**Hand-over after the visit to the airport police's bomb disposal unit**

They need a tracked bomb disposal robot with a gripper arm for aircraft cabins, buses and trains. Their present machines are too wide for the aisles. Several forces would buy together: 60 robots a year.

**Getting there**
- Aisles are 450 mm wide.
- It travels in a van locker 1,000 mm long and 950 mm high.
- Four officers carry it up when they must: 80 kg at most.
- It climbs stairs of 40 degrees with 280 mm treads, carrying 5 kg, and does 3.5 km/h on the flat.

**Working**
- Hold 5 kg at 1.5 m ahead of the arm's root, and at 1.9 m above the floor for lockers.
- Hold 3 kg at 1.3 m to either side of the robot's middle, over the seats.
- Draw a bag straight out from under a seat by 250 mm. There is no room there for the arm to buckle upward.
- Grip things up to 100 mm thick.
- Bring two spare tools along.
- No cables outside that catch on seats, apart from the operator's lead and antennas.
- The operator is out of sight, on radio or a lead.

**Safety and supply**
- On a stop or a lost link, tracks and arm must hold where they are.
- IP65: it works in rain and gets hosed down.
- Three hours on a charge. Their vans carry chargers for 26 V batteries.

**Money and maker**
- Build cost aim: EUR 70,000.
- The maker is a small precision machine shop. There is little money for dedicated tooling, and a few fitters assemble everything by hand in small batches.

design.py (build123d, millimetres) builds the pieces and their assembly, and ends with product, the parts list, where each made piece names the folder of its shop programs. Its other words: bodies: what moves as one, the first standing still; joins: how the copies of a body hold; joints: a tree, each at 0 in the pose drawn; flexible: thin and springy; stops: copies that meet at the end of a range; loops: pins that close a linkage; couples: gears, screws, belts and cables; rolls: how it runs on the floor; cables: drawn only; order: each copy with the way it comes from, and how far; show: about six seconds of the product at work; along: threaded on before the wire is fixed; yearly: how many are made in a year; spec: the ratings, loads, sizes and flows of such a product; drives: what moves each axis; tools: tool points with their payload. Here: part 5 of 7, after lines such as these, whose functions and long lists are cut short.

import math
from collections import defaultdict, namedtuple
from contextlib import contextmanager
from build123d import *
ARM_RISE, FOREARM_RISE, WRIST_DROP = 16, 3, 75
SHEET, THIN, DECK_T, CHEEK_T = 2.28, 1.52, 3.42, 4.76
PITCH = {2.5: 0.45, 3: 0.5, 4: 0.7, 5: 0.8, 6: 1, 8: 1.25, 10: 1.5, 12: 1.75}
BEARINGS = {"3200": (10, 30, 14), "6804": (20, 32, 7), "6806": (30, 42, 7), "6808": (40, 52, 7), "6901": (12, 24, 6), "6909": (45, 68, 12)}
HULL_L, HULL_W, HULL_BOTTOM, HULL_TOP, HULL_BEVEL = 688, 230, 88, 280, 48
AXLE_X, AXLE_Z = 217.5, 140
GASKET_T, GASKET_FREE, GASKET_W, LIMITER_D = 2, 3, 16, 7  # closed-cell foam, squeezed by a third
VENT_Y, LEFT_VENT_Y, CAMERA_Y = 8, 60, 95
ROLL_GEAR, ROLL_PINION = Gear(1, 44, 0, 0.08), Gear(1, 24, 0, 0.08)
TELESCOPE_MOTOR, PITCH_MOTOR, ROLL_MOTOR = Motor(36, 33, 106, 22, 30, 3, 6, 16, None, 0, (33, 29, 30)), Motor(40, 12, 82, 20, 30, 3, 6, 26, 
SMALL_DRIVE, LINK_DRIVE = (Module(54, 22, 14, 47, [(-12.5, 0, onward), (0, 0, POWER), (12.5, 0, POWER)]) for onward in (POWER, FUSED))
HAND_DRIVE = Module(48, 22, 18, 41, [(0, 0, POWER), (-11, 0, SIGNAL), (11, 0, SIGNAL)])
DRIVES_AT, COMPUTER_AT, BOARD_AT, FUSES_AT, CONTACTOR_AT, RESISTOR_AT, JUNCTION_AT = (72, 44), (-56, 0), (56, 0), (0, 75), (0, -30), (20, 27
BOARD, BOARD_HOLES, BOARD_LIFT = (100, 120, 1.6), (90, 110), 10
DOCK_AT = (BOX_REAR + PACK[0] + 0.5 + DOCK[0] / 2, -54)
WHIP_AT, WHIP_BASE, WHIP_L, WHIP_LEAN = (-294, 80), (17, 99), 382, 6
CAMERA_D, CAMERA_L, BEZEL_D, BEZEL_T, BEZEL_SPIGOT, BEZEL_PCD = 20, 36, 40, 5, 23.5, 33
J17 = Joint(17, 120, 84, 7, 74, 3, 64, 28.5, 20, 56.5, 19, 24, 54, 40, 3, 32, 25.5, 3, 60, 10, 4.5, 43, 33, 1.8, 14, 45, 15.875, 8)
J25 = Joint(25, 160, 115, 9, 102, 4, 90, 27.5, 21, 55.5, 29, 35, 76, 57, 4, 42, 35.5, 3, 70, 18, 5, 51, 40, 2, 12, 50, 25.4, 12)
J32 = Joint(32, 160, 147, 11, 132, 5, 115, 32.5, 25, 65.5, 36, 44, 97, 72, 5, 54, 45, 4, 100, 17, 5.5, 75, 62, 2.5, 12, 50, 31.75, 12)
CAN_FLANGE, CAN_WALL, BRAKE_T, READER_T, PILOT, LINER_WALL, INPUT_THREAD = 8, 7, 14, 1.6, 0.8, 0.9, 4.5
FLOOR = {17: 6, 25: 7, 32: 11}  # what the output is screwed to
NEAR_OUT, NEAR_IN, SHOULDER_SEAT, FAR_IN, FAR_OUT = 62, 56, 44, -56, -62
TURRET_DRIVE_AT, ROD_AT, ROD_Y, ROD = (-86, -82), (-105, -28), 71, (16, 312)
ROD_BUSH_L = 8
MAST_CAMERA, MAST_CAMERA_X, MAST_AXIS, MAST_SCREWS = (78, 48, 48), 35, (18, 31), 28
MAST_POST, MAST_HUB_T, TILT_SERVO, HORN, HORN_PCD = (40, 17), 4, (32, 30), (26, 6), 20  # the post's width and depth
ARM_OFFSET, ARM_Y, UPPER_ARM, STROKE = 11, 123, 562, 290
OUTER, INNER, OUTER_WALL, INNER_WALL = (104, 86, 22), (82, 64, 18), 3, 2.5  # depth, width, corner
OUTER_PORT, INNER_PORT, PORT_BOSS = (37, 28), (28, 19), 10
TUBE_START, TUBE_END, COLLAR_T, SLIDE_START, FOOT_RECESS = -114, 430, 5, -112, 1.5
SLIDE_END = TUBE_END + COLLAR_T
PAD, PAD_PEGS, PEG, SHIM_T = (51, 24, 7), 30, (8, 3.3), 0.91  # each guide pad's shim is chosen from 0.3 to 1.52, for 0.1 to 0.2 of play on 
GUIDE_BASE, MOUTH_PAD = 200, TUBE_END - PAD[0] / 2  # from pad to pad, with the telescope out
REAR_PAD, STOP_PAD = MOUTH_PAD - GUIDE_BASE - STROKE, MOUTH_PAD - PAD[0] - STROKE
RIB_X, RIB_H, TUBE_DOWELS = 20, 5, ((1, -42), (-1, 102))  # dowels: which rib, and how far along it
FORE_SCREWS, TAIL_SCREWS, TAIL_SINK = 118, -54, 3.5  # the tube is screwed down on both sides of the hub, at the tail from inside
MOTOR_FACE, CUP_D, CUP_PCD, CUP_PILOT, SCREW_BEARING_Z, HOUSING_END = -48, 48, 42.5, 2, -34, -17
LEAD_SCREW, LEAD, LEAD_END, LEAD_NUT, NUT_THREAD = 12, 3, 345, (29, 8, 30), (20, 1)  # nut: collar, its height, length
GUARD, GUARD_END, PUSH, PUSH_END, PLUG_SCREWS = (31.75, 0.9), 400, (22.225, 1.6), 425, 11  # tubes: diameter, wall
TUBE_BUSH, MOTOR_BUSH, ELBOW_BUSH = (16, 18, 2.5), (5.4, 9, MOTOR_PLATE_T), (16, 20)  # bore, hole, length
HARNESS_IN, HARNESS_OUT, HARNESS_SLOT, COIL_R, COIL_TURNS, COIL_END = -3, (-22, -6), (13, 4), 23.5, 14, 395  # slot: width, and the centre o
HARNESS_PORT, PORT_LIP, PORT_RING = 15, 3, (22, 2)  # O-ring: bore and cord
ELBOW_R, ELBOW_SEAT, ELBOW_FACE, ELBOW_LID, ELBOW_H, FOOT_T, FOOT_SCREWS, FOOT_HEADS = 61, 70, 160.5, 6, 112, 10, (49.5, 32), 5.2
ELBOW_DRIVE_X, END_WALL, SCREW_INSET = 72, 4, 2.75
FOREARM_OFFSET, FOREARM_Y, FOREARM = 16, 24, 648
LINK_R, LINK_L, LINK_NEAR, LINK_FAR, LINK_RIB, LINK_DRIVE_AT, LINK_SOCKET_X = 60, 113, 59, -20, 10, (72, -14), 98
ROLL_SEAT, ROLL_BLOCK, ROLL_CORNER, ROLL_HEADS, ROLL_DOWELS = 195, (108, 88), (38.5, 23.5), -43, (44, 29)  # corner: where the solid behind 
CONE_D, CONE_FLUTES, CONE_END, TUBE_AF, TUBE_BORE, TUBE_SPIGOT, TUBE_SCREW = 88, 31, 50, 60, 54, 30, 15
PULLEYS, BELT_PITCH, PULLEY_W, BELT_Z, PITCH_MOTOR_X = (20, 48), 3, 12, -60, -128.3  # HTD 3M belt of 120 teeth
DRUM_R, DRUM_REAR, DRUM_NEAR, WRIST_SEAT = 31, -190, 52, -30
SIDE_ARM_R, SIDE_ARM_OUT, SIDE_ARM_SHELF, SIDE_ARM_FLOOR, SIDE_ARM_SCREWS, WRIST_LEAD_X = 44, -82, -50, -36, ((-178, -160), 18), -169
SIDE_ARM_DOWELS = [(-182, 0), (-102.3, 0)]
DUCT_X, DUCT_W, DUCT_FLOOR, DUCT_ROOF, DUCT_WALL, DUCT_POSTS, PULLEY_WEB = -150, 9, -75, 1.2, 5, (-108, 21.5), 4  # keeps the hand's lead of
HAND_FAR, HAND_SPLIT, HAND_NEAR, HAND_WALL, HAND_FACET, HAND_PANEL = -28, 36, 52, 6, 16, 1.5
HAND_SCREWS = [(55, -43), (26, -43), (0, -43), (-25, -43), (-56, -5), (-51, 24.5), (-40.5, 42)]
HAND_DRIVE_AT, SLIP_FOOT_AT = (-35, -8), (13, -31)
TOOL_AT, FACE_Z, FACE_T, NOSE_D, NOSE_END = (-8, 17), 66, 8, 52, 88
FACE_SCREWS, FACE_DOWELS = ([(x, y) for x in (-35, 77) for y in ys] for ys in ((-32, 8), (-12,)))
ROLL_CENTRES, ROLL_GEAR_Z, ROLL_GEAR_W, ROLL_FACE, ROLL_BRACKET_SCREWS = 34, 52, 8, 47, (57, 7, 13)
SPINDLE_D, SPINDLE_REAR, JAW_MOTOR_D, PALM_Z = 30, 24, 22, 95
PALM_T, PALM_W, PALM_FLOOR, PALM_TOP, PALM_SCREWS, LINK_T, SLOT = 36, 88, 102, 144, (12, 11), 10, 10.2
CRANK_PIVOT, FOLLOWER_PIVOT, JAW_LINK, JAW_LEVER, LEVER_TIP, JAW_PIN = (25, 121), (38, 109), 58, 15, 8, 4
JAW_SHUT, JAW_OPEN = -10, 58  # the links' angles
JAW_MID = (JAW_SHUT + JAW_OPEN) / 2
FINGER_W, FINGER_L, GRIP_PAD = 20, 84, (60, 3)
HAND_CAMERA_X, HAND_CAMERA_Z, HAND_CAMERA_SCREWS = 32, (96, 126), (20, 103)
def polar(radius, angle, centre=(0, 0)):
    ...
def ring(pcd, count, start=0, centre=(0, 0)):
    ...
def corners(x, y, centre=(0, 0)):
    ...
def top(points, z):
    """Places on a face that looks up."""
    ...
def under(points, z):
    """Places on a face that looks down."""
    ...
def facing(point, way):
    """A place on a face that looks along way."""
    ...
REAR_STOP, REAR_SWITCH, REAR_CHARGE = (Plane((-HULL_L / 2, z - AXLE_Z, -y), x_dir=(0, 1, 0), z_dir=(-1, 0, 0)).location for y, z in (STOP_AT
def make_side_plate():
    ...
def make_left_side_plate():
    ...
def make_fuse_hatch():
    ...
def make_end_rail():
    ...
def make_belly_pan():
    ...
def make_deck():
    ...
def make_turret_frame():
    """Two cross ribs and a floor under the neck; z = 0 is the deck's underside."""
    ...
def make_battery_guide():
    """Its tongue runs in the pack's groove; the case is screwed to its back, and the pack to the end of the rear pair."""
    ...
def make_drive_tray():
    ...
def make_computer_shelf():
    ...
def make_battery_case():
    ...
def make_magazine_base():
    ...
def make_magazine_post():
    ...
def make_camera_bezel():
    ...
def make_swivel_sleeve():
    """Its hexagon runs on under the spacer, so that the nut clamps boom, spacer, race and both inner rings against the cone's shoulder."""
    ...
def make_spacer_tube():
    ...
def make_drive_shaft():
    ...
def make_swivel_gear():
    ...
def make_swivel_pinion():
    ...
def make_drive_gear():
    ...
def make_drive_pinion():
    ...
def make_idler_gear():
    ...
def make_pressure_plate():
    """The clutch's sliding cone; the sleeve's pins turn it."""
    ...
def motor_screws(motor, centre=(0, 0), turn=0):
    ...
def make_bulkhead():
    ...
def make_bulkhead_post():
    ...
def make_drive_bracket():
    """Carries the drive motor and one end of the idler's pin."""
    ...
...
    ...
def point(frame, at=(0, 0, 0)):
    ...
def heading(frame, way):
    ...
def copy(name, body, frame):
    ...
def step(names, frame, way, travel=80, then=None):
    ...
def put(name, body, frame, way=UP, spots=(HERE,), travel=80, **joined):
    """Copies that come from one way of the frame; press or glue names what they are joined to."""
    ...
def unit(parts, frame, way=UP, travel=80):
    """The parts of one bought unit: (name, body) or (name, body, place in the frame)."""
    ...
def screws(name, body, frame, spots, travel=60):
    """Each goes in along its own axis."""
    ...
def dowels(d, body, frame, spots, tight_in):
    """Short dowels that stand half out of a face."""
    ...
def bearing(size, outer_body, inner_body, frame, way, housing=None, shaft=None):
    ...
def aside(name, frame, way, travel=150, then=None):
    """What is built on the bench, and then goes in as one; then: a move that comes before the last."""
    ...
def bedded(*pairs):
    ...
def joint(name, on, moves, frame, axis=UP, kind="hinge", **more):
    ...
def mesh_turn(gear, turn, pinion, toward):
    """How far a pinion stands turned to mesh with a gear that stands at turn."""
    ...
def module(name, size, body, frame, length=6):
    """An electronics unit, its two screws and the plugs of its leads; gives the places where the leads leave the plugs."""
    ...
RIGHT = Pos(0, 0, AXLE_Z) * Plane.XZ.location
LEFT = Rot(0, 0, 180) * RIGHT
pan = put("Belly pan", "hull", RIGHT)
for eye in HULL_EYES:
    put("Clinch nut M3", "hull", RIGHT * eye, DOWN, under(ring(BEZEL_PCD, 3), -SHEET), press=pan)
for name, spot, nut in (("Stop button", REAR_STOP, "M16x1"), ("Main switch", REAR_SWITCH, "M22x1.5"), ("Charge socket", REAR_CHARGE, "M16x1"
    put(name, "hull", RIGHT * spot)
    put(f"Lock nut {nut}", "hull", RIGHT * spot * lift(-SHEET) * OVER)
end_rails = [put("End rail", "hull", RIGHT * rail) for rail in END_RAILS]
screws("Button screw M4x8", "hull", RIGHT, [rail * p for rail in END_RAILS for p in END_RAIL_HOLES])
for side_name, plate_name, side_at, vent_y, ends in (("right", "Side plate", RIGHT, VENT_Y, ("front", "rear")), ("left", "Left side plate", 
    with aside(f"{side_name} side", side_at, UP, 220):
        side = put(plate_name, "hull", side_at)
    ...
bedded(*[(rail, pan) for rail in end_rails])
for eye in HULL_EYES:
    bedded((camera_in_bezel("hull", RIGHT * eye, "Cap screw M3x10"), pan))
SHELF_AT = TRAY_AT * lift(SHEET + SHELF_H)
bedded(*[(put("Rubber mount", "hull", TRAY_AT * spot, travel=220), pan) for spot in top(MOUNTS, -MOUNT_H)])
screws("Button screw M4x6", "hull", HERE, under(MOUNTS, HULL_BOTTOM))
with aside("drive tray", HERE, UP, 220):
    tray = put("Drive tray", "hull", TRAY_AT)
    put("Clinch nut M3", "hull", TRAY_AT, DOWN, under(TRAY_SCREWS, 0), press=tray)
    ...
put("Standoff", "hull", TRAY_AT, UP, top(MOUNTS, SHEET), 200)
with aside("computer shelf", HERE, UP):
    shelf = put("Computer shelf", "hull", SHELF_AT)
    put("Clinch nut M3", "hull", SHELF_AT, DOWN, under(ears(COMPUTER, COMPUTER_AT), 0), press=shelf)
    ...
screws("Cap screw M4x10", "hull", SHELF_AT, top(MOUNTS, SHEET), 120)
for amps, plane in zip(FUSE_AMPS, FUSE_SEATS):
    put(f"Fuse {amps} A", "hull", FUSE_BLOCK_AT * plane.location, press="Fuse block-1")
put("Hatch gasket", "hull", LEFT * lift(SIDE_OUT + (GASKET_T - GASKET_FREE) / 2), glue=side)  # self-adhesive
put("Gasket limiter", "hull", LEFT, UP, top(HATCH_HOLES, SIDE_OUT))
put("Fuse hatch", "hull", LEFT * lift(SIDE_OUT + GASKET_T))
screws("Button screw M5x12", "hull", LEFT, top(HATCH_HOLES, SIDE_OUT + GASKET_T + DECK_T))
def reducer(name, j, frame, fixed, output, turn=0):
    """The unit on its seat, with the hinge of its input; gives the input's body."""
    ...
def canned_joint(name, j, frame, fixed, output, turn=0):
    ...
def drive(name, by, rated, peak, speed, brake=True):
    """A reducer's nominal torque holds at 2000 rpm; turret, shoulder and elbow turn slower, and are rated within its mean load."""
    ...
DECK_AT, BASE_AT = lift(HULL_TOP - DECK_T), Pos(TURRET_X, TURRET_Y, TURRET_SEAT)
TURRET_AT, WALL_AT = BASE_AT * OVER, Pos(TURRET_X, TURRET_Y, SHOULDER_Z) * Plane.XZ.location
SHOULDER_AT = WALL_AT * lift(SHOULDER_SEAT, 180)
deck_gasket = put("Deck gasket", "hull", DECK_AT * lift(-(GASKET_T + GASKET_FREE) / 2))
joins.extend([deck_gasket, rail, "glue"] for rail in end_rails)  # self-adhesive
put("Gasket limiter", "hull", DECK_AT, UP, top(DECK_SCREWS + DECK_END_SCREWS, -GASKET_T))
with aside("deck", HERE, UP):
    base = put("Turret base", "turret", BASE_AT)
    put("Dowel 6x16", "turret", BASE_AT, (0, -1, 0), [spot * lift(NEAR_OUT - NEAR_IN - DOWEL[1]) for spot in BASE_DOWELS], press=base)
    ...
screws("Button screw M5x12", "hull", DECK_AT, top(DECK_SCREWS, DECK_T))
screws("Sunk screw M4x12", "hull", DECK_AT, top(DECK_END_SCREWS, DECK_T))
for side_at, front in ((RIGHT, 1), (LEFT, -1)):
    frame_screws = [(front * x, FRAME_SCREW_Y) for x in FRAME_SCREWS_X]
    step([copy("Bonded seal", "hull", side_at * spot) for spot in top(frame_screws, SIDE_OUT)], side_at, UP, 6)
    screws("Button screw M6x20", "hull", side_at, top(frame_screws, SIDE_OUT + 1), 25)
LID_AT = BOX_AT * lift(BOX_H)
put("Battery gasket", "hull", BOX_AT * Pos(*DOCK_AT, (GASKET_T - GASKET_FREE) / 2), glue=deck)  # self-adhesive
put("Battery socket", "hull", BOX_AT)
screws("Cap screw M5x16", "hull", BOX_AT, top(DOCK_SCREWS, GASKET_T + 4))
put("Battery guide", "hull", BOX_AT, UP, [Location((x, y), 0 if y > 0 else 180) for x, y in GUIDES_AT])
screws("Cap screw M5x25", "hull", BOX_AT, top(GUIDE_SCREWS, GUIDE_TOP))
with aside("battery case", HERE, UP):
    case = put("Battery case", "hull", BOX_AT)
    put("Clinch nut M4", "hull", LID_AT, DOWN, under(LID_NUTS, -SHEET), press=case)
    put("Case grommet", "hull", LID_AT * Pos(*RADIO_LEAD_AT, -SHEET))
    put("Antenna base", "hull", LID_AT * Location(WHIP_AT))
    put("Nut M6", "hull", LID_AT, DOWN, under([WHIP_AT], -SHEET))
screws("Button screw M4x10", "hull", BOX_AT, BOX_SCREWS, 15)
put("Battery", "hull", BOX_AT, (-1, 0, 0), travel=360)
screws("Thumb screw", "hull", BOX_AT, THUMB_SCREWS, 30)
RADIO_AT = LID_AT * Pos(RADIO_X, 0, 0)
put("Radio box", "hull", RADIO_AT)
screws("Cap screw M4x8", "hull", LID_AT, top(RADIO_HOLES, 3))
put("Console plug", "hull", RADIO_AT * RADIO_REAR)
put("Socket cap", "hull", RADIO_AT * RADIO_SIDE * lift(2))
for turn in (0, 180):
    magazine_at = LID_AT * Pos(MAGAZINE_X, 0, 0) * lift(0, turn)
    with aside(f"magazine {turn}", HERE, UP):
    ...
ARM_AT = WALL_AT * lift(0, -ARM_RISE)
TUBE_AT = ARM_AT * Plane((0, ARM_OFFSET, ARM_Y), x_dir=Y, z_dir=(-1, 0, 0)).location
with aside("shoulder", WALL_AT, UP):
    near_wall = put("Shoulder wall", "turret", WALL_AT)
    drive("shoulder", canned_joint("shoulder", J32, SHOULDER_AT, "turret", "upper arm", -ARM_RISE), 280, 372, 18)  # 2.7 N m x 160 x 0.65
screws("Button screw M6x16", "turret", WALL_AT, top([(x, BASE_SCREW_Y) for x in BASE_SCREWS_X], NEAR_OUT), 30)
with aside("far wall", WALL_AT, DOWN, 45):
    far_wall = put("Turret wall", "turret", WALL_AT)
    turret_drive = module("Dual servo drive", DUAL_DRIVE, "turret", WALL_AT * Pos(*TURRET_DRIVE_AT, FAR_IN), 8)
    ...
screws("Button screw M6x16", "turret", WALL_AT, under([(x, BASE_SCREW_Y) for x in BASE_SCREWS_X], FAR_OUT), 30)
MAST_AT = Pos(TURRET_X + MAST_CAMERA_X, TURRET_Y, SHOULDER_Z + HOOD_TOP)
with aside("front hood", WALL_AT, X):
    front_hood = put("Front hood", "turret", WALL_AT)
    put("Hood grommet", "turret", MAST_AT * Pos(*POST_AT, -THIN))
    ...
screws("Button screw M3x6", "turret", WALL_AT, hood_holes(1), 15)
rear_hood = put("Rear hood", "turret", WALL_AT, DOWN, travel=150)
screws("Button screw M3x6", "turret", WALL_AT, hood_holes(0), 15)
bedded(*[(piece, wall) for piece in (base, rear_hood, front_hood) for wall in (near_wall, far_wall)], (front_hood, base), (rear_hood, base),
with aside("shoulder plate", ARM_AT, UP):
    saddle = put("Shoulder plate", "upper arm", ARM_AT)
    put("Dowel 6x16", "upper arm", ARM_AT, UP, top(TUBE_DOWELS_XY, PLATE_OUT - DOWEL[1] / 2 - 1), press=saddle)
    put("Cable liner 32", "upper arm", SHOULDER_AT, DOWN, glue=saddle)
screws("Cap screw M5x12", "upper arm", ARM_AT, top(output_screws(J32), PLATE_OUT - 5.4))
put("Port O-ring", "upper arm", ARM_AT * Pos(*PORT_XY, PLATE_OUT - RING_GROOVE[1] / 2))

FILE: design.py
with aside("upper arm", ARM_AT, UP, 12, (0, 250, 0)):
    outer_tube = put("Outer tube", "upper arm", TUBE_AT)
    put("Tube bush", "upper arm", TUBE_AT * HARNESS_HOLE * lift(-TUBE_BUSH[2]), press=outer_tube)
    put("Arm strip", "upper arm", TUBE_AT * STRIP_AT)
    screws("Button screw M3x6", "upper arm", TUBE_AT * STRIP_AT, top(STRIP_HOLES, THIN), 15)
    mouth_pads = []
    for flat in pad_seats(OUTER, MOUTH_PAD, OUTER_WALL):
        step([copy("Pad shim", "upper arm", TUBE_AT * flat * OVER)], TUBE_AT * flat, DOWN, 4, (80, 0, 0))
        mouth_pads.append(copy("Slide pad", "upper arm", TUBE_AT * flat * OVER * lift(SHIM_T)))
        step(mouth_pads[-1:], TUBE_AT * flat, DOWN, 5, (80, 0, 0))
        joins.append([mouth_pads[-1], outer_tube, "press"])  # once the tubes are together, they trap all pads
screws("Button screw M6x16", "upper arm", TUBE_AT, [facing((x, RIB_TOP + TAIL_SINK, TAIL_SCREWS), (0, -1, 0)) for x in (-RIB_X, RIB_X)], 100)
put("Bonded seal", "upper arm", ARM_AT, DOWN, under(FORE_SCREWS_XY, PLATE_IN))
screws("Button screw M6x20", "upper arm", ARM_AT, under(FORE_SCREWS_XY, PLATE_IN - 1))
with aside("slide", TUBE_AT, DOWN, 580):
    inner_tube = put("Inner tube", "slide", TUBE_AT)
    for shim_name, pad_name, seats in (("Pad shim", "Slide pad", REAR_SEATS), ("Rib shim", "Rib pad", RIB_SEATS)):
        for flat in seats:
            put(shim_name, "slide", TUBE_AT * flat)
            put(pad_name, "slide", TUBE_AT * flat * lift(SHIM_T), press=inner_tube)
    stop_pads = [put("Slide pad", "slide", TUBE_AT * flat, press=inner_tube) for flat in pad_seats(INNER, STOP_PAD)[1::2]]  # without shims they run clear, and only end the stroke
with aside("telescope drive", TUBE_AT, DOWN, 580):
    bearing_housing = put("Bearing housing", "upper arm", TUBE_AT)
    screw_ring = bearing("3200", "upper arm", "lead screw", TUBE_AT * lift(SCREW_BEARING_Z), DOWN, bearing_housing)[1]
    lead_screw, lead_nut = unit([("Lead screw", "lead screw"), ("Lead nut", "slide")], TUBE_AT)
    joins.append([screw_ring, lead_screw, "press"])
    put("Bearing shim", "lead screw", TUBE_AT * lift(SCREW_BEARING_Z) * OVER)
    put("Thin nut M10", "lead screw", TUBE_AT * lift(SCREW_BEARING_Z - 1) * OVER)
    with aside("telescope motor", TUBE_AT, DOWN):
        put("Motor flange", "upper arm", TUBE_AT)
        telescope_motor = unit([("Telescope motor", "upper arm"), ("Telescope motor shaft", "lead screw")], TUBE_AT * lift(MOTOR_FACE), DOWN, 110)
        screws("Cap screw M3x12", "upper arm", TUBE_AT, top(motor_screws(TELESCOPE_MOTOR), MOTOR_FACE + 7))
    screws("Cap screw M3x25", "upper arm", TUBE_AT, top(CUP_SCREWS, HOUSING_END))
    put("Push tube", "slide", TUBE_AT, travel=360)
    put("Tube plug", "slide", TUBE_AT)
    put("Guard tube", "upper arm", TUBE_AT, travel=480, glue=bearing_housing)
    motor_plate = put("Motor plate", "upper arm", TUBE_AT, DOWN)
    screws("Cap screw M3x16", "upper arm", TUBE_AT, under(CUP_SCREWS, MOTOR_PLATE_REAR))
    put("Motor bush", "upper arm", TUBE_AT * Pos(*MOTOR_LEAD_AT, TUBE_START - MOTOR_BUSH[2]), press=motor_plate)
screws("Cap screw M5x16", "upper arm", TUBE_AT, under(corners(*OUTER_PORT), MOTOR_PLATE_REAR + 4))
bedded((put("Root cover", "upper arm", TUBE_AT, DOWN, travel=210), outer_tube), (motor_plate, outer_tube), (saddle, outer_tube))
screws("Button screw M4x10", "upper arm", TUBE_AT, ROOT_SCREWS)
wiper = put("Mouth wiper", "upper arm", TUBE_AT * lift(TUBE_END))
collar = put("Mouth collar", "upper arm", TUBE_AT, glue=wiper)
screws("Sunk screw M5x16", "upper arm", TUBE_AT, top(corners(*OUTER_PORT), SLIDE_END))
foot = put("Elbow foot", "slide", TUBE_AT)
screws("Cap screw M5x16", "slide", TUBE_AT, top(corners(*INNER_PORT), SLIDE_END + FOOT_T - FOOT_HEADS))
screws("Cap screw M4x12", "slide", TUBE_AT, top(ring(PLUG_SCREWS, 2, 90), SLIDE_END + FOOT_T - 4.4))
put("Foot bush", "slide", TUBE_AT * Pos(*HARNESS_OUT, SLIDE_END + FOOT_RECESS), press=foot)
dowels(4, "slide", TUBE_AT, top(FOOT_DOWELS, SLIDE_END + FOOT_T), foot)
bedded((collar, outer_tube), (foot, inner_tube))
joint("telescope", "upper arm", "slide", TUBE_AT * lift(MOUTH_PAD), kind="slide", range=(0, STROKE))
joint("lead screw", "upper arm", "lead screw", TUBE_AT * lift(SCREW_BEARING_Z))
couples.append({"follows": "lead screw", "drive": "telescope", "ratio": -360 / LEAD, "between": [lead_screw, lead_nut], "unit": True})
stops += [{"joint": "telescope", "at": 0, "between": [foot, collar]}, {"joint": "telescope", "at": STROKE, "between": [stop_pads[0], mouth_pads[1]]}]
drive("telescope", telescope_motor, 1100, 1600, 22)

# ---- Elbow and forearm
ELBOW_AT = ARM_AT * Pos(-UPPER_ARM, ARM_OFFSET, 0)
ELBOW_JOINT_AT, LINK_AT = ELBOW_AT * lift(ELBOW_SEAT) * OVER, ELBOW_AT * lift(0, ARM_RISE + FOREARM_RISE)
ROLL_AT = LINK_AT * Plane((ROLL_SEAT, FOREARM_OFFSET, FOREARM_Y), x_dir=Y, z_dir=X).location
with aside("elbow", TUBE_AT, UP, 60):
    elbow_housing = put("Elbow housing", "slide", ELBOW_AT)
    put("Elbow bush", "slide", ELBOW_AT * ELBOW_PORT * lift(-END_WALL), press=elbow_housing)
    drive("elbow", canned_joint("elbow", J25, ELBOW_JOINT_AT, "slide", "elbow link", -ARM_RISE - FOREARM_RISE), 104, 176, 20)
    elbow_drive = module("Servo drive", SMALL_DRIVE, "slide", ELBOW_AT * Pos(ELBOW_DRIVE_X, 0, ELBOW_SEAT + J25.seat) * lift(0, 90), 8)
    bedded((put("Elbow cover", "slide", ELBOW_AT * lift(ELBOW_FACE)), elbow_housing), (elbow_housing, foot))
    screws("Button screw M3x12", "slide", ELBOW_AT, top(ELBOW_SCREWS, ELBOW_FACE + ELBOW_LID))
for x, y in FOOT_HOLES:
    step([copy("Cap screw M5x12", "slide", TUBE_AT * Pos(x, y, SLIDE_END + 5.4) * OVER)], TUBE_AT, DOWN, 25, (x, 0, 0))
joint("elbow", "slide", "elbow link", ELBOW_JOINT_AT, range=(-270, 0))

WRIST_AT = LINK_AT * Pos(FOREARM, FOREARM_OFFSET, FOREARM_Y)
PITCH_AT, HAND_AT = WRIST_AT * lift(WRIST_SEAT), WRIST_AT * lift(0, -FOREARM_RISE - WRIST_DROP)
GRIP_AT = HAND_AT * Plane((0, *TOOL_AT), x_dir=Y, z_dir=X).location
link = put("Elbow link", "elbow link", LINK_AT, DOWN)
screws("Cap screw M4x12", "elbow link", LINK_AT, under(output_screws(J25), LINK_SEAT - FLOOR[25]))
put("Cable liner 25", "elbow link", ELBOW_JOINT_AT, travel=180, glue=link)
link_drive = module("Servo drive", LINK_DRIVE, "elbow link", LINK_AT * Pos(*LINK_DRIVE_AT, LINK_SEAT - FLOOR[25]) * OVER)
put("Capped socket", "elbow link", LINK_AT * LINK_SOCKET)
bedded((put("Link cover", "elbow link", LINK_AT * lift(LINK_FAR - THIN), DOWN), link))
screws("Button screw M3x8", "elbow link", LINK_AT, under(LINK_SCREWS, LINK_FAR - THIN))
dowels(4, "elbow link", LINK_AT, link_end(ROLL_DOWELS_XY), link)
with aside("forearm roll", ROLL_AT, UP):
    roll_housing = put("Roll housing", "elbow link", ROLL_AT)
    drive("forearm roll", canned_joint("forearm roll", J17, ROLL_AT, "elbow link", "forearm"), 24, 54, 60)
    roll_flange = put("Roll flange", "forearm", ROLL_AT)
    dowels(4, "forearm", ROLL_AT, top(CONE_DOWELS, CONE_START), roll_flange)
    screws("Cap screw M3x10", "forearm", ROLL_AT, top(output_screws(J17), CONE_START))
    put("Cable liner 17", "forearm", ROLL_AT, travel=160, glue=roll_flange)
screws("Cap screw M3x45", "elbow link", ROLL_AT, top(ROLL_SCREWS, ROLL_HEADS), 130)
bedded((roll_housing, link))
with aside("forearm", ROLL_AT, UP):
    cone = put("Forearm cone", "forearm", ROLL_AT)
    forearm_tube = put("Forearm tube", "forearm", ROLL_AT, glue=cone)  # epoxy on both spigots makes cone, tube and drum one sealed link, which unscrews from the roll flange
    screws("Button screw M4x8", "forearm", ROLL_AT, round_the_tube(TUBE_AF / 2, CONE_END + TUBE_SCREW), 15)
screws("Cap screw M5x12", "forearm", ROLL_AT, top(CONE_SCREWS, CONE_FLUTES))
bedded((cone, roll_flange))
joint("forearm roll", "elbow link", "forearm", ROLL_AT, range=(-180, 180))

# ---- Wrist and gripper
PITCH_MOTOR_AT = WRIST_AT * Pos(PITCH_MOTOR_X, 0, SIDE_ARM_SHELF + 4) * OVER
with aside("wrist", ROLL_AT, UP, 60):
    wrist_arm = put("Wrist arm", "forearm", WRIST_AT)
    reducer("wrist pitch", J17, PITCH_AT, "forearm", "hand", -FOREARM_RISE - WRIST_DROP)
    screws("Cap screw M3x16", "forearm", PITCH_AT, top(flange_screws(J17), J17.flange_t))
    pitch_motor = unit([("Pitch motor", "forearm"), ("Pitch motor shaft", "pitch motor")], PITCH_MOTOR_AT, DOWN)
    screws("Cap screw M3x8", "forearm", PITCH_MOTOR_AT, top(motor_screws(PITCH_MOTOR), 4))
    dowels(4, "forearm", WRIST_AT, top(SIDE_ARM_DOWELS, WRIST_SEAT), wrist_arm)
    drum = put("Wrist drum", "forearm", WRIST_AT, travel=100)
    screws("Cap screw M5x16", "forearm", WRIST_AT, under(SIDE_ARM_HOLES, SIDE_ARM_FLOOR))
    joins.append([put("Harness bush", "forearm", WRIST_AT * Pos(WRIST_LEAD_X, 0, SIDE_ARM_FLOOR), DOWN, press=wrist_arm), drum, "press"])
    with aside("motor pulley", WRIST_AT, DOWN):
        pulley_at = WRIST_AT * Pos(PITCH_MOTOR_X, 0, BELT_Z)
        small_pulley = put("Motor pulley", "pitch motor", pulley_at)
        screws("Set screw M3x5", "pitch motor", pulley_at, [facing((-7.5, 0, 3), (-1, 0, 0))])
    large_pulley = put("Wrist pulley", "wrist pitch rotor", WRIST_AT * lift(BELT_Z), DOWN)
    screws("Button screw M3x8", "wrist pitch rotor", PITCH_AT, under(ring(J17.in_pcd, 6), input_end(J17) - PULLEY_WEB))
    timing_belt = copy("Timing belt", "forearm", WRIST_AT * lift(BELT_Z))
    steps[-1].append({"put": [timing_belt], "in_place": "wound"})  # it is endless, and goes on with its pulleys
    put("Cable duct", "forearm", WRIST_AT, DOWN)
    screws("Cap screw M3x35", "forearm", WRIST_AT, under(DUCT_SCREWS, DUCT_FLOOR - 3))
    bedded((put("Belt cover", "forearm", WRIST_AT * lift(SIDE_ARM_OUT - THIN), DOWN), wrist_arm))
    screws("Button screw M3x8", "forearm", WRIST_AT, under(CASE_SCREWS, SIDE_ARM_OUT - THIN))
    bedded((put("Drum cover", "forearm", WRIST_AT * lift(DRUM_FACE)), drum), (drum, wrist_arm))
    screws("Button screw M3x8", "forearm", WRIST_AT, top(DRUM_SCREWS, DRUM_NEAR))
joins.append([drum, forearm_tube, "glue"])
screws("Button screw M4x8", "forearm", ROLL_AT, round_the_tube(TUBE_AF / 2, FOREARM_END - TUBE_SCREW), 15)
joint("wrist pitch", "forearm", "hand", PITCH_AT, range=(FOREARM_RISE + WRIST_DROP - 95, FOREARM_RISE + WRIST_DROP + 95))
joint("pitch motor", "forearm", "pitch motor", pulley_at)
couples.append({"follows": "pitch motor", "drive": "wrist pitch rotor", "between": [small_pulley, large_pulley], "belt": timing_belt})
drive("wrist pitch", pitch_motor, 24, 54, 60)

ROLL_MOTOR_AT, JAW_PLANE = GRIP_AT * Location(ROLL_MOTOR_XY), Plane.YZ.location
PINION_AT = ROLL_MOTOR_AT * lift(0, mesh_turn(ROLL_GEAR, 0, ROLL_PINION, 0) + 180)
with aside("hand", WRIST_AT, UP, 100):
    hand = put("Gripper body", "hand", HAND_AT)
    hand_drive = module("Hand drive", HAND_DRIVE, "hand", HAND_AT * Pos(*HAND_DRIVE_AT, HAND_FLOOR) * lift(0, 90), 8)
screws("Cap screw M3x10", "hand", HAND_AT, top(output_screws(J17), HAND_FLOOR), 90)
put("Wrist liner", "hand", PITCH_AT, travel=150, glue=hand)
with aside("gripper roll", GRIP_AT, UP, 110):
    face = put("Gripper face", "hand", GRIP_AT)
    dowels(3, "hand", GRIP_AT, under(FACE_DOWELS + ROLL_BRACKET_DOWELS, FACE_Z), face)
    rings = [bearing("6806", "hand", "gripper", GRIP_AT * lift(z), way, face)[1] for z, way in ((FACE_Z, DOWN), (NOSE_END - BEARINGS["6806"][2], UP))]
    spindle = put("Roll spindle", "gripper", GRIP_AT, press=rings[0])
    joins.append([rings[1], spindle, "press"])
    put("Roll key", "gripper", GRIP_AT * SPINDLE_KEY_SEAT.location, travel=20)
    roll_gear = put("Roll gear", "gripper", GRIP_AT, DOWN)
    screws("Set screw M3x4", "gripper", GRIP_AT, [facing((-SPINDLE_D / 2 - 4, 0, SET_Z), (-1, 0, 0))])
    with aside("roll motor", GRIP_AT, DOWN):
        put("Roll bracket", "hand", GRIP_AT)
        roll_motor = unit([("Roll motor", "hand", ROLL_MOTOR_AT * lift(ROLL_FACE)), ("Roll motor shaft", "roll pinion", PINION_AT * lift(ROLL_FACE))], HERE, heading(GRIP_AT, DOWN))
        screws("Sunk screw M3x8", "hand", ROLL_MOTOR_AT, top(motor_screws(ROLL_MOTOR), ROLL_FACE + 4))
        put("Roll key", "roll pinion", PINION_AT * lift(ROLL_FACE) * motor_key_seat(ROLL_MOTOR).location, travel=10, press=roll_motor[1])
        roll_pinion = put("Roll pinion", "roll pinion", PINION_AT)
        screws("Set screw M3x4", "roll pinion", PINION_AT, [facing((-ROLL_MOTOR.shaft / 2 - 4, 0, SET_Z), (-1, 0, 0))])
    screws("Cap screw M4x25", "hand", GRIP_AT, under(ROLL_BRACKET_HOLES, ROLL_FACE))
    slip_ring = unit([("Slip ring rotor", "gripper"), ("Slip ring stator", "hand")], GRIP_AT, DOWN)
    jaw_motor = unit([("Jaw motor", "gripper"), ("Jaw screw", "jaw screw")], GRIP_AT, travel=120)
    joins.extend([[slip_ring[0], spindle, "glue"], [jaw_motor[0], spindle, "glue"]])
screws("Cap screw M3x16", "hand", GRIP_AT, top(FACE_SCREWS, FACE_Z + FACE_T), 30)
screws("Cap screw M3x8", "hand", GRIP_AT, [SLIP_SCREW], 90)
lid = put("Gripper lid", "hand", HAND_AT)
bedded((lid, hand), (face, hand), (lid, face))
screws("Cap screw M3x20", "hand", HAND_AT, top(HAND_SCREWS, HAND_NEAR))
joint("gripper roll", "hand", "gripper", GRIP_AT * lift(FACE_Z))
joint("roll pinion", "hand", "roll pinion", ROLL_MOTOR_AT * lift(ROLL_GEAR_Z))
couples.append({"follows": "roll pinion", "drive": "gripper roll", "ratio": -ROLL_GEAR.teeth / ROLL_PINION.teeth, "between": [roll_pinion, roll_gear]})
drive("gripper roll", roll_motor, 8, 12, 90)

put("Lead seal", "gripper", GRIP_AT, glue=spindle)
dowels(3, "gripper", GRIP_AT, top(PALM_DOWELS, PALM_Z), spindle)

palm = put("Palm", "gripper", GRIP_AT, travel=60)
bedded((palm, spindle))
screws("Cap screw M4x16", "gripper", GRIP_AT, top(corners(*PALM_SCREWS), PALM_Z + 10))
NUT_AT = GRIP_AT * JAW_PLANE * Pos(0, nut_z(0), 0)
jaw_nut, grip_pads = put("Jaw nut", "jaw nut", NUT_AT, Y, travel=50), []
for name, turn in (("near", 0), ("far", 180)):
    jaw_at = GRIP_AT * lift(0, turn) * JAW_PLANE
    crank_at, follower_at = jaw_at * Location(CRANK_PIVOT), jaw_at * Location(FOLLOWER_PIVOT)
    finger_at = crank_at * Pos(0, JAW_LINK, 0)
    crank, follower, finger = (f"{name} {part}" for part in ("crank", "follower", "finger"))
    put("Crank link", crank, crank_at, X, travel=50)
    put("Follower link", follower, follower_at, X, travel=50)
    put("Dowel 4x36", "gripper", jaw_at, DOWN if turn else UP, top([CRANK_PIVOT, FOLLOWER_PIVOT], -PALM_T / 2), 45, press=palm)
    with aside(finger, finger_at, Y, 16):
        tip = put("Finger", finger, finger_at)
        grip_pads.append(put("Grip pad", finger, finger_at * Plane((FINGER_IN, FINGER_L - GRIP_PAD[0] / 2, 0), x_dir=Y, z_dir=(-1, 0, 0)).location, glue=tip))
    put("Dowel 4x20", finger, finger_at, UP, top([(0, 0), KNUCKLE], -FINGER_W / 2), 30, press=tip)
    joint(crank, "gripper", crank, crank_at, DOWN, range=(JAW_SHUT, JAW_OPEN))
    joint(follower, "gripper", follower, follower_at, DOWN, range=(JAW_SHUT, JAW_OPEN))
    joint(finger, crank, finger, finger_at, range=(JAW_SHUT, JAW_OPEN))
    loops.append({"between": [finger, follower], "at": point(finger_at, KNUCKLE), "axis": heading(jaw_at, UP)})
    loops.append({"type": "slot", "between": ["jaw nut", crank], "at": point(crank_at, polar(JAW_LEVER, 180 + JAW_MID)), "axis": heading(jaw_at, UP), "along": heading(jaw_at, X)})
stop_pin = put("Dowel 4x36", "gripper", GRIP_AT * JAW_PLANE * Pos(0, STOP_PIN_Z, -PALM_T / 2), travel=45, press=palm)
with aside("gripper camera", GRIP_AT, X, 40):
    block = put("Camera block", "gripper", GRIP_AT)
    put("Camera", "gripper", GRIP_AT * Pos(HAND_CAMERA_X, 0, HAND_CAMERA_Z[1] + 6), glue=block)
screws("Cap screw M3x10", "gripper", GRIP_AT, [facing((PALM_T / 2 + 4, u, v), X) for u, v in HAND_CAMERA_HOLES], 30)
JAW_SPAN = [round(nut_z(angle) - nut_z(0), 2) for angle in (JAW_SHUT, JAW_OPEN)]
joint("jaws", "gripper", "jaw nut", NUT_AT, Y, "slide", range=JAW_SPAN, after={"elbow": -40})
joint("jaw screw", "gripper", "jaw screw", GRIP_AT * lift(PALM_Z))
couples.append({"follows": "jaw screw", "drive": "jaws", "ratio": -360 / PITCH[6], "between": [jaw_motor[1], jaw_nut]})
stops += [{"joint": "jaws", "at": JAW_SPAN[0], "between": grip_pads}, {"joint": "jaws", "at": JAW_SPAN[1], "between": [jaw_nut, stop_pin]}]
drive("jaws", jaw_motor, 1600, 2000, 4, False)
put("Rod antenna", "turret", ROD_FOOT * Pos(0, ROD_Y + FAR_OUT, 14))
put("Whip antenna", "hull", LID_AT * Location(WHIP_AT) * WHIP_SEAT)

# ---------------------------------------------------------------- Wiring


def via(body, frame, *spots):
    """Points of a cable: (x, y, z), or (x, y, z, direction) where it must run straight."""
    return [(body, Vector(point(frame, s[:3])), Vector(heading(frame, s[3])) if len(s) > 3 else None) for s in spots]


def cable(d, colour, *runs):
    route, through = [spot for run in runs for spot in run], []
    for k, (body, at, way) in enumerate(route):
        legs = [(b[1] - a[1]) for a, b in zip(route[max(k - 1, 0):k + 1], route[max(k, 1):k + 2])]
        way = way or sum((leg / leg.length**2 for leg in legs), Vector())
        through.append([body, list(at), [round(v, 4) for v in way.normalized()]])
    cables.append({"d": d, "finish": f"{colour} rubber", "through": through})


def out_of(plug, x=0, y=0):
    return via(*plug, (x, y, 0, UP))


def into(plug):
    return via(*plug, (0, 0, 0, DOWN))


def in_hull(*spots):
    return via("hull", HERE, *spots)


def in_turret(*spots):
    return via("turret", BASE_AT, *spots)


def off_board(x, y):
    """From a connector of the power board, up through its plug."""
    return via("hull", SHELF_AT * Pos(*BOARD_AT, BOARD_LIFT + BOARD[2]), (x, y, 0, UP), (x, y, 16, UP))


def to_windings(j):
    x, z = lead_way(j)[0], brake_seat(j)
    return (x, 0, z - BRAKE_T - READER_T, UP), (x, 0, stack_span(j)[0] - j.winding, UP)


def to_brake(j, angle):
    return (*polar(can_d(j) / 2, angle), brake_seat(j) - BRAKE_T / 2, (*polar(-0.6, angle), 0.8))


def to_encoder(j, angle):
    return (*polar(j.stator / 2 - 2, angle), brake_seat(j) - BRAKE_T - READER_T, UP)


BACK, NEAR = (-1, 0, 0), (0, -1, 0)
DOCK_LEADS = "hull", Pos(*DOCK_AT, HULL_TOP + GASKET_T) * OVER
SWITCH_LEADS, STOP_LEADS, CHARGE_LEADS = (("hull", RIGHT * spot * lift(-depth) * OVER) for spot, depth in ((REAR_SWITCH, 40), (REAR_STOP, 42), (REAR_CHARGE, 18)))
COIL = [(*polar(COIL_R, 180 + 90 * k), COIL_END * (k + 1) / (4 * COIL_TURNS + 1), (*polar(2 * math.pi * COIL_R, 270 + 90 * k), COIL_END / COIL_TURNS)) for k in range(4 * COIL_TURNS)]

# Rails
# BAT, 26 V: from the pack's 60 A fuse through its socket and the main switch to the contactor and the power board, in single leads of 10 and 6 mm2. The
#   charge socket reaches the pack's own 15 A port, so that it charges with the robot switched off.
# BUS, 26 V, behind the contactor, feeds the fuse block behind the hatch: 4 x 25 A, and 2 x 2.5 mm2 to each hull drive; 15 A to the board's brake chopper; 20 A and
#   2 x 2.5 mm2 to the turret's junction box. From there: 2 x 2.5 to the turret's drive; 7.5 A and 2 x 0.75 to the telescope; 1 A to the camera's tilt servo;
#   15 A and 2 x 1.5 to the elbow's and the link's drive; on from the link's 7.5 A fused plug, 2 x 0.75 to the wrist's motor and the hand's drive.
# 12 V, 2 A, from the board's converter: the computer, and through it the radio and the four cameras. The board's two fuses reset themselves.
# Stop. The button opens the stop line, which feeds the contactor's coil and every drive's stop input: each drive cuts its bridge and its brake outputs, and the
#   spring brakes close whatever BUS does. On a lost link the computer stops the drives over CAN and drops the contactor; a drive that hears no CAN stops by itself.
# Braking energy that the pack can't take goes into the resistor on the drive tray: the chopper lives on BUS, and switches at 32.5 V, off at 31.3. 3.3 ohm take 320 W,
#   where stairs give back 165 W and the loaded arm 45.
# Drivers
# Each corner's drive motor and swivel motor, with their brakes and encoders, and its swivel encoder: the two-axis drive of that corner.
# Turret and shoulder motors, brakes and encoders: the two-axis drive in the turret. Elbow: the drive in the elbow housing. Forearm roll: the drive in the
#   elbow link. Telescope, wrist pitch and camera tilt: the drives in their motors. Gripper roll and, through the slip ring, jaws: the two-axis drive in the hand.
# Every arm encoder counts its motor's turns, also with the power off. The controller keeps the mass centre inside the tracks: beside the hull it
#   limits the reach by the load that the shoulder's current shows, and by the tilt. Full reach ahead needs the front tracks down, by their swivel encoders.
# Signals
# CAN, video and 12 V run from the computer to the junction box in a lead of their own, and from there on, with the stop line, inside each supply lead. Each antenna has its coax.

# ---- Supply
cable(7, "red", out_of(DOCK_LEADS, 0, 13), in_hull((-81, -66, 249), (-202, -64, 247)), via(*SWITCH_LEADS, (5, 0, 0, DOWN)))
cable(7, "red", out_of(SWITCH_LEADS, -5, 3), in_hull((-215, -70, 249.5), (-130.5, -78, 241), (-83.5, -82, 183.5), (-52.5, -91.5, 160), (-11, -57, 125, Y)))
cable(7, "black", out_of(DOCK_LEADS, 0, -14), in_hull((26.5, 2.5, 242), (25.5, 47.5, 223.5), (23.5, 70, 183), (22, 75, 129.6, DOWN)))
cable(7, "red", in_hull((0, -3, 117, Y), (0, 56.5, 117, Y)))
cable(6, "grey", out_of(DOCK_LEADS, 0, 4), in_hull((-39.5, -40, 245), (-176, -4.5, 227), (-221, -0.5, 196), (-259.5, 0, 171)), into(CHARGE_LEADS))
cable(5.5, "red", off_board(-38, 37.5), in_hull((-65, 7, 231), (-194, -28, 238)), via(*SWITCH_LEADS, (-3, -6, 0, DOWN)))
cable(5.5, "black", off_board(-38, 44.7), in_hull((33, -24, 250)), via(*DOCK_LEADS, (0, -5, 0, DOWN)))
cable(5.5, "orange", off_board(34, 20), in_hull((73, 50.5, 230.5), (48, 77, 188), (19, 83, 157.5)), into(fuses[5]))
cable(5.5, "orange", off_board(34, -22), in_hull((73.5, -55.5, 230.5), (51, -76.5, 184), (30.5, -43, 163), (22.5, 4, 147.5), (*RESISTOR_AT, 119.6, DOWN)))
cable(3, "grey", off_board(-14, -52), in_hull((25, -75, 210), (22, -75, 185), (11, -57, 125, Y)))
cable(3, "yellow", off_board(10, -52), in_hull((23, -28, 221), (-131, 56, 243)), into(STOP_LEADS))
cable(4, "grey", off_board(-38, 0), in_hull((9, 1, 225)), into(computer[7]))
cable(7, "orange", out_of(fuses[0]), in_hull((-37.5, 11, 174), (-40, 4.5, 175)), into(hull_drives[-72, -44][0]))
cable(7, "orange", out_of(fuses[1]), in_hull((-36.5, 64.5, 169.5)), into(hull_drives[-72, 44][0]))
cable(7, "orange", out_of(fuses[2]), in_hull((27, 37.5, 174), (50.5, -11.5, 176.5)), into(hull_drives[72, -44][0]))
cable(7, "orange", out_of(fuses[4]), in_hull((33.5, 54.5, 167)), into(hull_drives[72, 44][0]))

# ---- Stop line, looped from drive to drive
cable(2.5, "yellow", off_board(21, -52), in_hull((78, -68.5, 217), (76, -79, 185), (62, -42, 160.5)), into(hull_drives[72, -44][5]))
cable(2.5, "yellow", out_of(hull_drives[72, -44][5]), in_hull((57.5, -11, 153.5), (61, 50.5, 154)), into(hull_drives[72, 44][5]))
cable(2.5, "yellow", out_of(hull_drives[72, 44][5]), in_hull((40.5, 61.5, 154), (-41, 27, 154)), into(hull_drives[-72, 44][5]))
cable(2.5, "yellow", out_of(hull_drives[-72, 44][5]), in_hull((-56.5, 10.5, 153.5), (-58, -50.5, 153.5)), into(hull_drives[-72, -44][5]))
cable(2.5, "yellow", off_board(24, -52), in_hull((111.5, -21, 232), (200.5, 33.5, 242)), in_turret((6, 3, -28, UP), (6, 3, 80, UP), (-28.5, 2.5, 91.5)), into(junction[6]))

# ---- Hull
for side_at, ahead, behind in ((RIGHT, hull_drives[72, -44], hull_drives[-72, -44]), (LEFT, hull_drives[-72, 44], hull_drives[72, 44])):
    cable(6.5, "orange", out_of(behind[1]), via("hull", side_at, (-93.5, 30, 2), (-101, 31, -34.5), (-128.5, 35, -52, (-3, 1, 0))))
    cable(5, "orange", out_of(behind[2]), via("hull", side_at, (-96.5, 27, 43), (-111, 9.5, -24), (-136.5, -4.5, -52, (-3, -1, 0))))
    cable(2.5, "grey", out_of(behind[4]), via("hull", side_at, (-99.5, 18, 62), (-129.5, 32, 68), (-180, 45.5, 67.5), (-210.5, 50.5, 66, BACK)))
    cable(6.5, "orange", out_of(ahead[1]), via("hull", side_at, (130, 33, 20.5), (158, 21.5, 3.5), (208, 44.5, -21.5), (245.9, 56.2, -45, X)))
    cable(5, "orange", out_of(ahead[2]), via("hull", side_at, (104, 25, 25.5), (155, 24, -7.5), (288, 23.5, -8), (322, 8, -31), (299.1, -10.4, -55, BACK)))
    cable(2.5, "grey", out_of(ahead[3]), via("hull", side_at, (91.5, 15, 61), (159.5, 18, 71), (196, 38.5, 68), (216.5, 50.5, 66, X)))
cable(3, "violet", out_of(computer[0]), in_hull((-82, -57, 226), (-78, -71, 184), (-74, -52, 160)), into(hull_drives[-72, -44][3]))
cable(3, "violet", out_of(computer[2]), in_hull((-78, 62, 221), (-76, 71, 185)), into(hull_drives[-72, 44][4]))
cable(3, "violet", out_of(computer[3]), in_hull((-3, -45, 219), (44, -67, 175), (56, -56, 164)), into(hull_drives[72, -44][4]))
cable(3, "violet", out_of(computer[5]), in_hull((-4, 53, 215), (31, 68, 177), (55, 49, 160)), into(hull_drives[72, 44][3]))
cable(3, "blue", out_of(computer[1]), in_hull((-130, 3, 233), (CAMERA_L - BEZEL_T - HULL_L / 2, 0, AXLE_Z + CAMERA_Y, BACK)))
cable(3, "blue", out_of(computer[6]), in_hull((25, -24, 230), (197, -10, 238), (HULL_L / 2 + BEZEL_T - CAMERA_L, 0, AXLE_Z + CAMERA_Y, X)))

# ---- Radio and turret; the deck's gland has a two-hole insert
cable(4, "black", out_of(computer[4]), in_hull((-8, 0, 242), (45.5, 0, 268, UP), (45.5, 0, 305, UP), (28, 4, 328), (11, 2, 346), (5, 1.5, 372, UP)))
cable(2, "black", in_hull((1, -1, 372, DOWN), (5, 0, 352), (-31, 21.5, 349.5), (-129.5, 53.5, 346.5), (WHIP_AT[0] + 3, WHIP_AT[1], 346.2, BACK)))
cable(2.7, "black", in_hull((6, -3, 372, DOWN), (5.5, -3, 362), (50, 5.5, 318.5), (49.2, 0, 305, DOWN), (49.2, 0, 268, DOWN), (103.5, 9, 245.5), (203.5, 29.5, 230.5)), in_turret((0, 8, -28, UP), (0, 8, 80, UP), (-28.5, 25.5, 103.5), (-94, 24, 127.5)), via("turret", WALL_AT, (ROD_AT[0], ROD_AT[1] - 9, FAR_IN, DOWN), (ROD_AT[0], ROD_AT[1] - 9, FAR_IN - ROD_BUSH_L + 0.5, DOWN), (ROD_AT[0], ROD_AT[1], -ROD_Y - 1.5, Y), (ROD_AT[0], ROD_AT[1] + 10, -ROD_Y, Y)))
cable(7, "orange", out_of(fuses[3]), in_hull((9.5, 80.5, 188.5), (55.5, 70.5, 223.5), (188, 42, 228)), in_turret((2, -6, -28, UP), (2, -6, 70, UP), (-57, -15.5, 87)), into(junction[0]))
cable(5, "violet", out_of(computer[8]), in_hull((50, 38, 241.5), (164.5, 44, 243)), in_turret((-2, 2.5, -28, UP), (-2, 2.5, 78, UP), (-63.5, 6.5, 79)), into(junction[4]))
cable(7, "orange", out_of(junction[1]), in_turret((-98.5, -1.5, 77.5)), into(turret_drive[0]))
cable(4, "orange", out_of(turret_drive[1], 2), via("turret", TURRET_AT, (-45.5, -3.5, -83), (-16.5, -18, -89.5), (8, -14, -97), *to_windings(J25)))
cable(1.6, "red", out_of(turret_drive[1], -3), via("turret", TURRET_AT, (-58.5, -11.5, -70.5), to_brake(J25, 190)))
cable(2, "grey", out_of(turret_drive[3]), via("turret", TURRET_AT, (-56.5, -15, -84.5), (-47, -14.5, -87.5), to_encoder(J25, 205)))
cable(4.5, "orange", out_of(turret_drive[2], 2), via("turret", SHOULDER_AT, (76, 17.5, -55.5), (85, 6.5, -76), (81, 2, -92), *to_windings(J32)))
cable(1.6, "red", out_of(turret_drive[2], -3), via("turret", SHOULDER_AT, (73.5, 45, -61.5), (68.5, 42, -66.5), to_brake(J32, 30)))
cable(2, "grey", out_of(turret_drive[4]), via("turret", SHOULDER_AT, (62, 49, -69), (65.5, 39, -82.5), to_encoder(J32, 20)))
cable(3, "blue", out_of(junction[5]), in_turret((-82, 4.5, 120), (-15, -9.5, 225), (15.5, -14, 227.5)), via("turret", MAST_AT, (*POST_AT, -2, UP), (POST_AT[0], POST_AT[1] - 1, MAST_AXIS[1] - 9.5, UP)), via("turret", MAST_AT * TILT, (0, 0, 2, DOWN), (0, 0, -HORN[1], DOWN)))
cable(1.6, "blue", via("mast camera", MAST_AT, (MAST_AXIS[0] - TILT_SERVO[0] / 2, 0, MAST_AXIS[1], BACK)), via("mast camera", MAST_AT * MAST_EYE, (0, 0, BEZEL_T - CAMERA_L, UP)))

# ---- Arm. Its harness is a coiled cord, which opens from 395 to 685 round the guard tube
cable(8, "black", out_of(junction[2]), via("turret", WALL_AT, (-68.5, -82, -2.5), (-38, -49, -46), (-7, -8, -47.5), (3, 1.5, -20)), via("upper arm", TUBE_AT, (HARNESS_IN, OUTER[1] / 2 + PORT_LIP, 3.2, NEAR), (HARNESS_IN, 39, 3.2, NEAR), (*polar(COIL_R, 125), 4, (*polar(1, 215), 0.1)), *COIL[:len(COIL) // 2]), via("slide", TUBE_AT, *COIL[len(COIL) // 2:], (*polar(COIL_R, 150), COIL_END + 4, (*polar(5, 240), 4)), (*HARNESS_OUT, SLIDE_END + FOOT_RECESS, UP), (*HARNESS_OUT, SLIDE_END + FOOT_T, UP)), via("slide", ELBOW_AT, (96, -18, 129, (-1, 0.25, 0))), into(elbow_drive[0]))
cable(5, "black", out_of(junction[3]), via("turret", WALL_AT, (-77, -63, -14), (-48, -22, -45.5), (-12, -1.5, -47), (-1, 5.5, -8.5)), via("upper arm", TUBE_AT, (HARNESS_IN, OUTER[1] / 2 + PORT_LIP + 1, -4, NEAR), (*MOTOR_LEAD_AT, -20, DOWN), (*MOTOR_LEAD_AT, MOTOR_PLATE_REAR + 1, DOWN), (HARNESS_IN, 14, -137.5, NEAR)))
cable(8, "black", out_of(elbow_drive[2]), via("slide", ELBOW_AT * lift(0, 10), (73, 0, 136, UP), (48.5, 0, 160.5, BACK), (17.5, 0, 160.5, BACK), (-7, 0, 136, DOWN)), via("elbow link", LINK_AT, (0, 0, LINK_SEAT - FLOOR[25], DOWN), (22.5, -5.5, 3), (64.5, -12.5, -8.5)), into(link_drive[2]))
cable(4, "orange", out_of(elbow_drive[1], 0, 2), via("slide", ELBOW_JOINT_AT, (64, 5, -71), (58.5, 4, -85.5), (45, 2, -92.5), *to_windings(J25)))
cable(1.6, "red", out_of(elbow_drive[1], -3, -2), via("slide", ELBOW_JOINT_AT, (64.5, 7.5, -57.5), to_brake(J25, 15)))
cable(2, "grey", out_of(elbow_drive[1], 0, -3), via("slide", ELBOW_JOINT_AT, (58, 0.5, -71), (48, 5, -84), to_encoder(J25, 30)))
cable(4, "orange", out_of(link_drive[1], 0, -1.5), via("elbow link", LINK_AT, (76.5, -6, 5.5), (84.5, 7, 1.5)), via("elbow link", ROLL_AT, *to_windings(J17)))
cable(1.6, "red", out_of(link_drive[1], 3, 2), via("elbow link", LINK_AT, (95.5, -1, 16), (114.5, -10.5, 29), (118.5, -23.5, 27.5)), via("elbow link", ROLL_AT, to_brake(J17, 190)))
cable(2, "grey", out_of(link_drive[1], 0, 3), via("elbow link", LINK_AT, (84.5, -19, 7.5), (107.5, -2, 4.5)), via("elbow link", ROLL_AT, to_encoder(J17, 240)))
cable(3, "blue", out_of(link_drive[0], -3), via("elbow link", LINK_AT, (66, 11, 0), (77, 23.5, 7.5)), via("elbow link", LINK_AT * LINK_SOCKET, (0, 0, -14, UP), (0, 0, -8, UP)))
cable(5.5, "black", out_of(link_drive[0], 2), via("elbow link", LINK_AT, (63.5, 23.5, -14), (76, 33.5, -1)), via("elbow link", ROLL_AT, (0, 0, liner_span(J17)[0], UP)), via("forearm", WRIST_AT, (DRUM_REAR, 0, 0, X), (PITCH_MOTOR_X - 18.5, 0, 18, X)))
cable(5.5, "black", via("forearm", WRIST_AT, (PITCH_MOTOR_X - 18.5, 0, 4, BACK), (WRIST_LEAD_X, 0, -18, DOWN), (WRIST_LEAD_X, 0, -60, DOWN), (DUCT_X, 0, -78.8, X), (-13, 0, -78.8, X), (4, 0, -62, UP)), via("hand", HAND_AT, (0, 4, HAND_FLOOR, UP), (0, 4, 24, UP), (-17.5, -2, 42.5, (-3, -1, 0))), into(hand_drive[0]))
cable(2.5, "orange", out_of(hand_drive[2]), via("hand", HAND_AT, (-41, 16, 33.5), (-38, 25, 28)), via("hand", ROLL_MOTOR_AT, (0, 0, ROLL_FACE - ROLL_MOTOR.length, UP)))
cable(2.5, "grey", out_of(hand_drive[1]), via("hand", HAND_AT, (-29, -14, 29.5), (-19.5, -9, 29)), via("hand", GRIP_AT, (0, 0, SLIP_SPAN[0], UP)))
cable(2.5, "orange", via("gripper", GRIP_AT, (0, 0, SPINDLE_REAR + 3, UP), (0, 0, SPINDLE_REAR + 6, UP)))
cable(1.6, "blue", via("gripper", GRIP_AT, (9.5, 0, SPINDLE_REAR + 3, UP), (9.5, 0, PALM_Z - 6.5, UP), (14.5, 0, PALM_Z - 1.5, X), (24, 0, PALM_Z - 1.5, X), (HAND_CAMERA_X - 2, 0, HAND_CAMERA_Z[0], (1, 0, 1))))

cable(7, "black", via("hull", RADIO_AT * RADIO_REAR, (0, 0, 83, UP)), in_hull((-290, -25, 376), (-354, -30, 318), (-420, -40, 232), (-540, -50, 168), (-680, -60, 178), (-790, -70, 270)))


def copies(name, piece):
    return [place * piece for place in places[name]]


if __name__ == "__main__":
    assembly = Compound(children=[
        *copies("Side plate", make_side_plate()),  # Side plate
        *copies("Left side plate", make_left_side_plate()),  # Left side plate
        *copies("Turret base", make_turret_base()),  # Turret base
        *copies("Shoulder wall", make_shoulder_wall()),  # Shoulder wall
        *copies("Turret wall", make_turret_wall()),  # Turret wall
        *copies("Deck", make_deck()),  # Deck
        *copies("End rail", make_end_rail()),  # End rail
        *copies("Fuse hatch", make_fuse_hatch()),  # Fuse hatch
        *copies("Turret neck", make_turret_neck()),  # Turret neck
        *copies("Bearing clamp", make_bearing_clamp()),  # Bearing clamp
        *copies("Output shim", make_output_shim()),  # Output shim
        *copies("Shoulder plate", make_shoulder_plate()),  # Shoulder plate
        *copies("Mouth collar", make_mouth_collar()),  # Mouth collar
        *copies("Motor plate", make_motor_plate()),  # Motor plate

        *copies("Magazine base", make_magazine_base()),  # Magazine base
        *copies("Battery guide", make_battery_guide()),  # Battery guide
        *copies("Magazine post", make_magazine_post()),  # Magazine post
        *copies("Antenna bracket", make_antenna_bracket()),  # Antenna bracket
        *copies("Seal ring", make_seal_ring()),  # Seal ring
        *copies("Seal race", make_seal_race()),  # Seal race
        *copies("Belly pan", make_belly_pan()),  # Belly pan
        *copies("Battery case", make_battery_case()),  # Battery case
        *copies("Rear hood", make_rear_hood()),  # Rear hood
        *copies("Front hood", make_front_hood()),  # Front hood
        *copies("Outer tube", make_outer_tube()),  # Outer tube
        *copies("Arm strip", make_arm_strip()),  # Arm strip
        *copies("Drive tray", make_drive_tray()),  # Drive tray
        *copies("Computer shelf", make_computer_shelf()),  # Computer shelf
        *copies("Bulkhead", make_bulkhead()),  # Bulkhead
        *copies("Turret frame", make_turret_frame()),  # Turret frame
        *copies("Bulkhead post", make_bulkhead_post()),  # Bulkhead post
        *copies("Drive bracket", make_drive_bracket()),  # Drive bracket
        *copies("Motor can 17", make_motor_can_17()),  # Motor can 17
        *copies("Motor can 25", make_motor_can_25()),  # Motor can 25
        *copies("Motor can 32", make_motor_can_32()),  # Motor can 32
        *copies("Motor flange", make_motor_flange()),  # Motor flange
        *copies("Bearing housing", make_bearing_housing()),  # Bearing housing
        *copies("Guard tube", make_guard_tube()),  # Guard tube
        *copies("Push tube", make_push_tube()),  # Push tube
        *copies("Tube plug", make_tube_plug()),  # Tube plug
        *copies("Roll bracket", make_roll_bracket()),  # Roll bracket
        *copies("Cable liner 17", make_cable_liner_17()),  # Cable liner 17
        *copies("Cable liner 25", make_cable_liner_25()),  # Cable liner 25
        *copies("Cable liner 32", make_cable_liner_32()),  # Cable liner 32
        *copies("Wrist liner", make_wrist_liner()),  # Wrist liner
        *copies("Swivel sleeve", make_swivel_sleeve()),  # Swivel sleeve
        *copies("Spacer tube", make_spacer_tube()),  # Spacer tube
        *copies("Rotor hub 17", make_rotor_hub_17()),  # Rotor hub 17
        *copies("Rotor hub 25", make_rotor_hub_25()),  # Rotor hub 25
        *copies("Rotor hub 32", make_rotor_hub_32()),  # Rotor hub 32
        *copies("Roll spindle", make_roll_spindle()),  # Roll spindle
        *copies("Spoked wheel", make_spoked_wheel()),  # Spoked wheel
        *copies("Swivel boom", make_swivel_boom()),  # Swivel boom
        *copies("Rocker", make_rocker()),  # Rocker
        *copies("Wheel hub", make_wheel_hub()),  # Wheel hub
        *copies("Bearing cap", make_bearing_cap()),  # Bearing cap
        *copies("Idler disc", make_idler_disc()),  # Idler disc
        *copies("Tensioner cheek", make_tensioner_cheek()),  # Tensioner cheek
        *copies("Camera bezel", make_camera_bezel()),  # Camera bezel
        *copies("Camera hub", make_camera_hub()),  # Camera hub
        *copies("Elbow foot", make_elbow_foot()),  # Elbow foot
        *copies("Elbow housing", make_elbow_housing()),  # Elbow housing
        *copies("Elbow link", make_elbow_link()),  # Elbow link
        *copies("Roll housing", make_roll_housing()),  # Roll housing
        *copies("Roll flange", make_roll_flange()),  # Roll flange
        *copies("Forearm cone", make_forearm_cone()),  # Forearm cone
        *copies("Wrist drum", make_wrist_drum()),  # Wrist drum
        *copies("Wrist arm", make_wrist_arm()),  # Wrist arm
        *copies("Gripper body", make_gripper_body()),  # Gripper body
        *copies("Gripper lid", make_gripper_lid()),  # Gripper lid
        *copies("Gripper face", make_gripper_face()),  # Gripper face
        *copies("Camera block", make_camera_block()),  # Camera block
        *copies("Elbow cover", make_elbow_cover()),  # Elbow cover
        *copies("Link cover", make_link_cover()),  # Link cover
        *copies("Drum cover", make_drum_cover()),  # Drum cover
        *copies("Belt cover", make_belt_cover()),  # Belt cover
        *copies("Inner tube", make_inner_tube()),  # Inner tube
        *copies("Forearm tube", make_forearm_tube()),  # Forearm tube
        *copies("Palm", make_palm()),  # Palm
        *copies("Finger", make_finger()),  # Finger
        *copies("Drive shaft", make_drive_shaft()),  # Drive shaft
        *copies("Swivel gear", make_swivel_gear()),  # Swivel gear
        *copies("Swivel pinion", make_swivel_pinion()),  # Swivel pinion
        *copies("Drive gear", make_drive_gear()),  # Drive gear
        *copies("Idler gear", make_idler_gear()),  # Idler gear
        *copies("Drive pinion", make_drive_pinion()),  # Drive pinion
        *copies("Roll gear", make_roll_gear()),  # Roll gear
        *copies("Roll pinion", make_roll_pinion()),  # Roll pinion
        *copies("Crank link", make_crank_link()),  # Crank link
        *copies("Follower link", make_follower_link()),  # Follower link
        *copies("Idler axle", make_idler_axle()),  # Idler axle
        *copies("Pressure plate", make_pressure_plate()),  # Pressure plate
        *copies("Jaw nut", make_jaw_nut()),  # Jaw nut
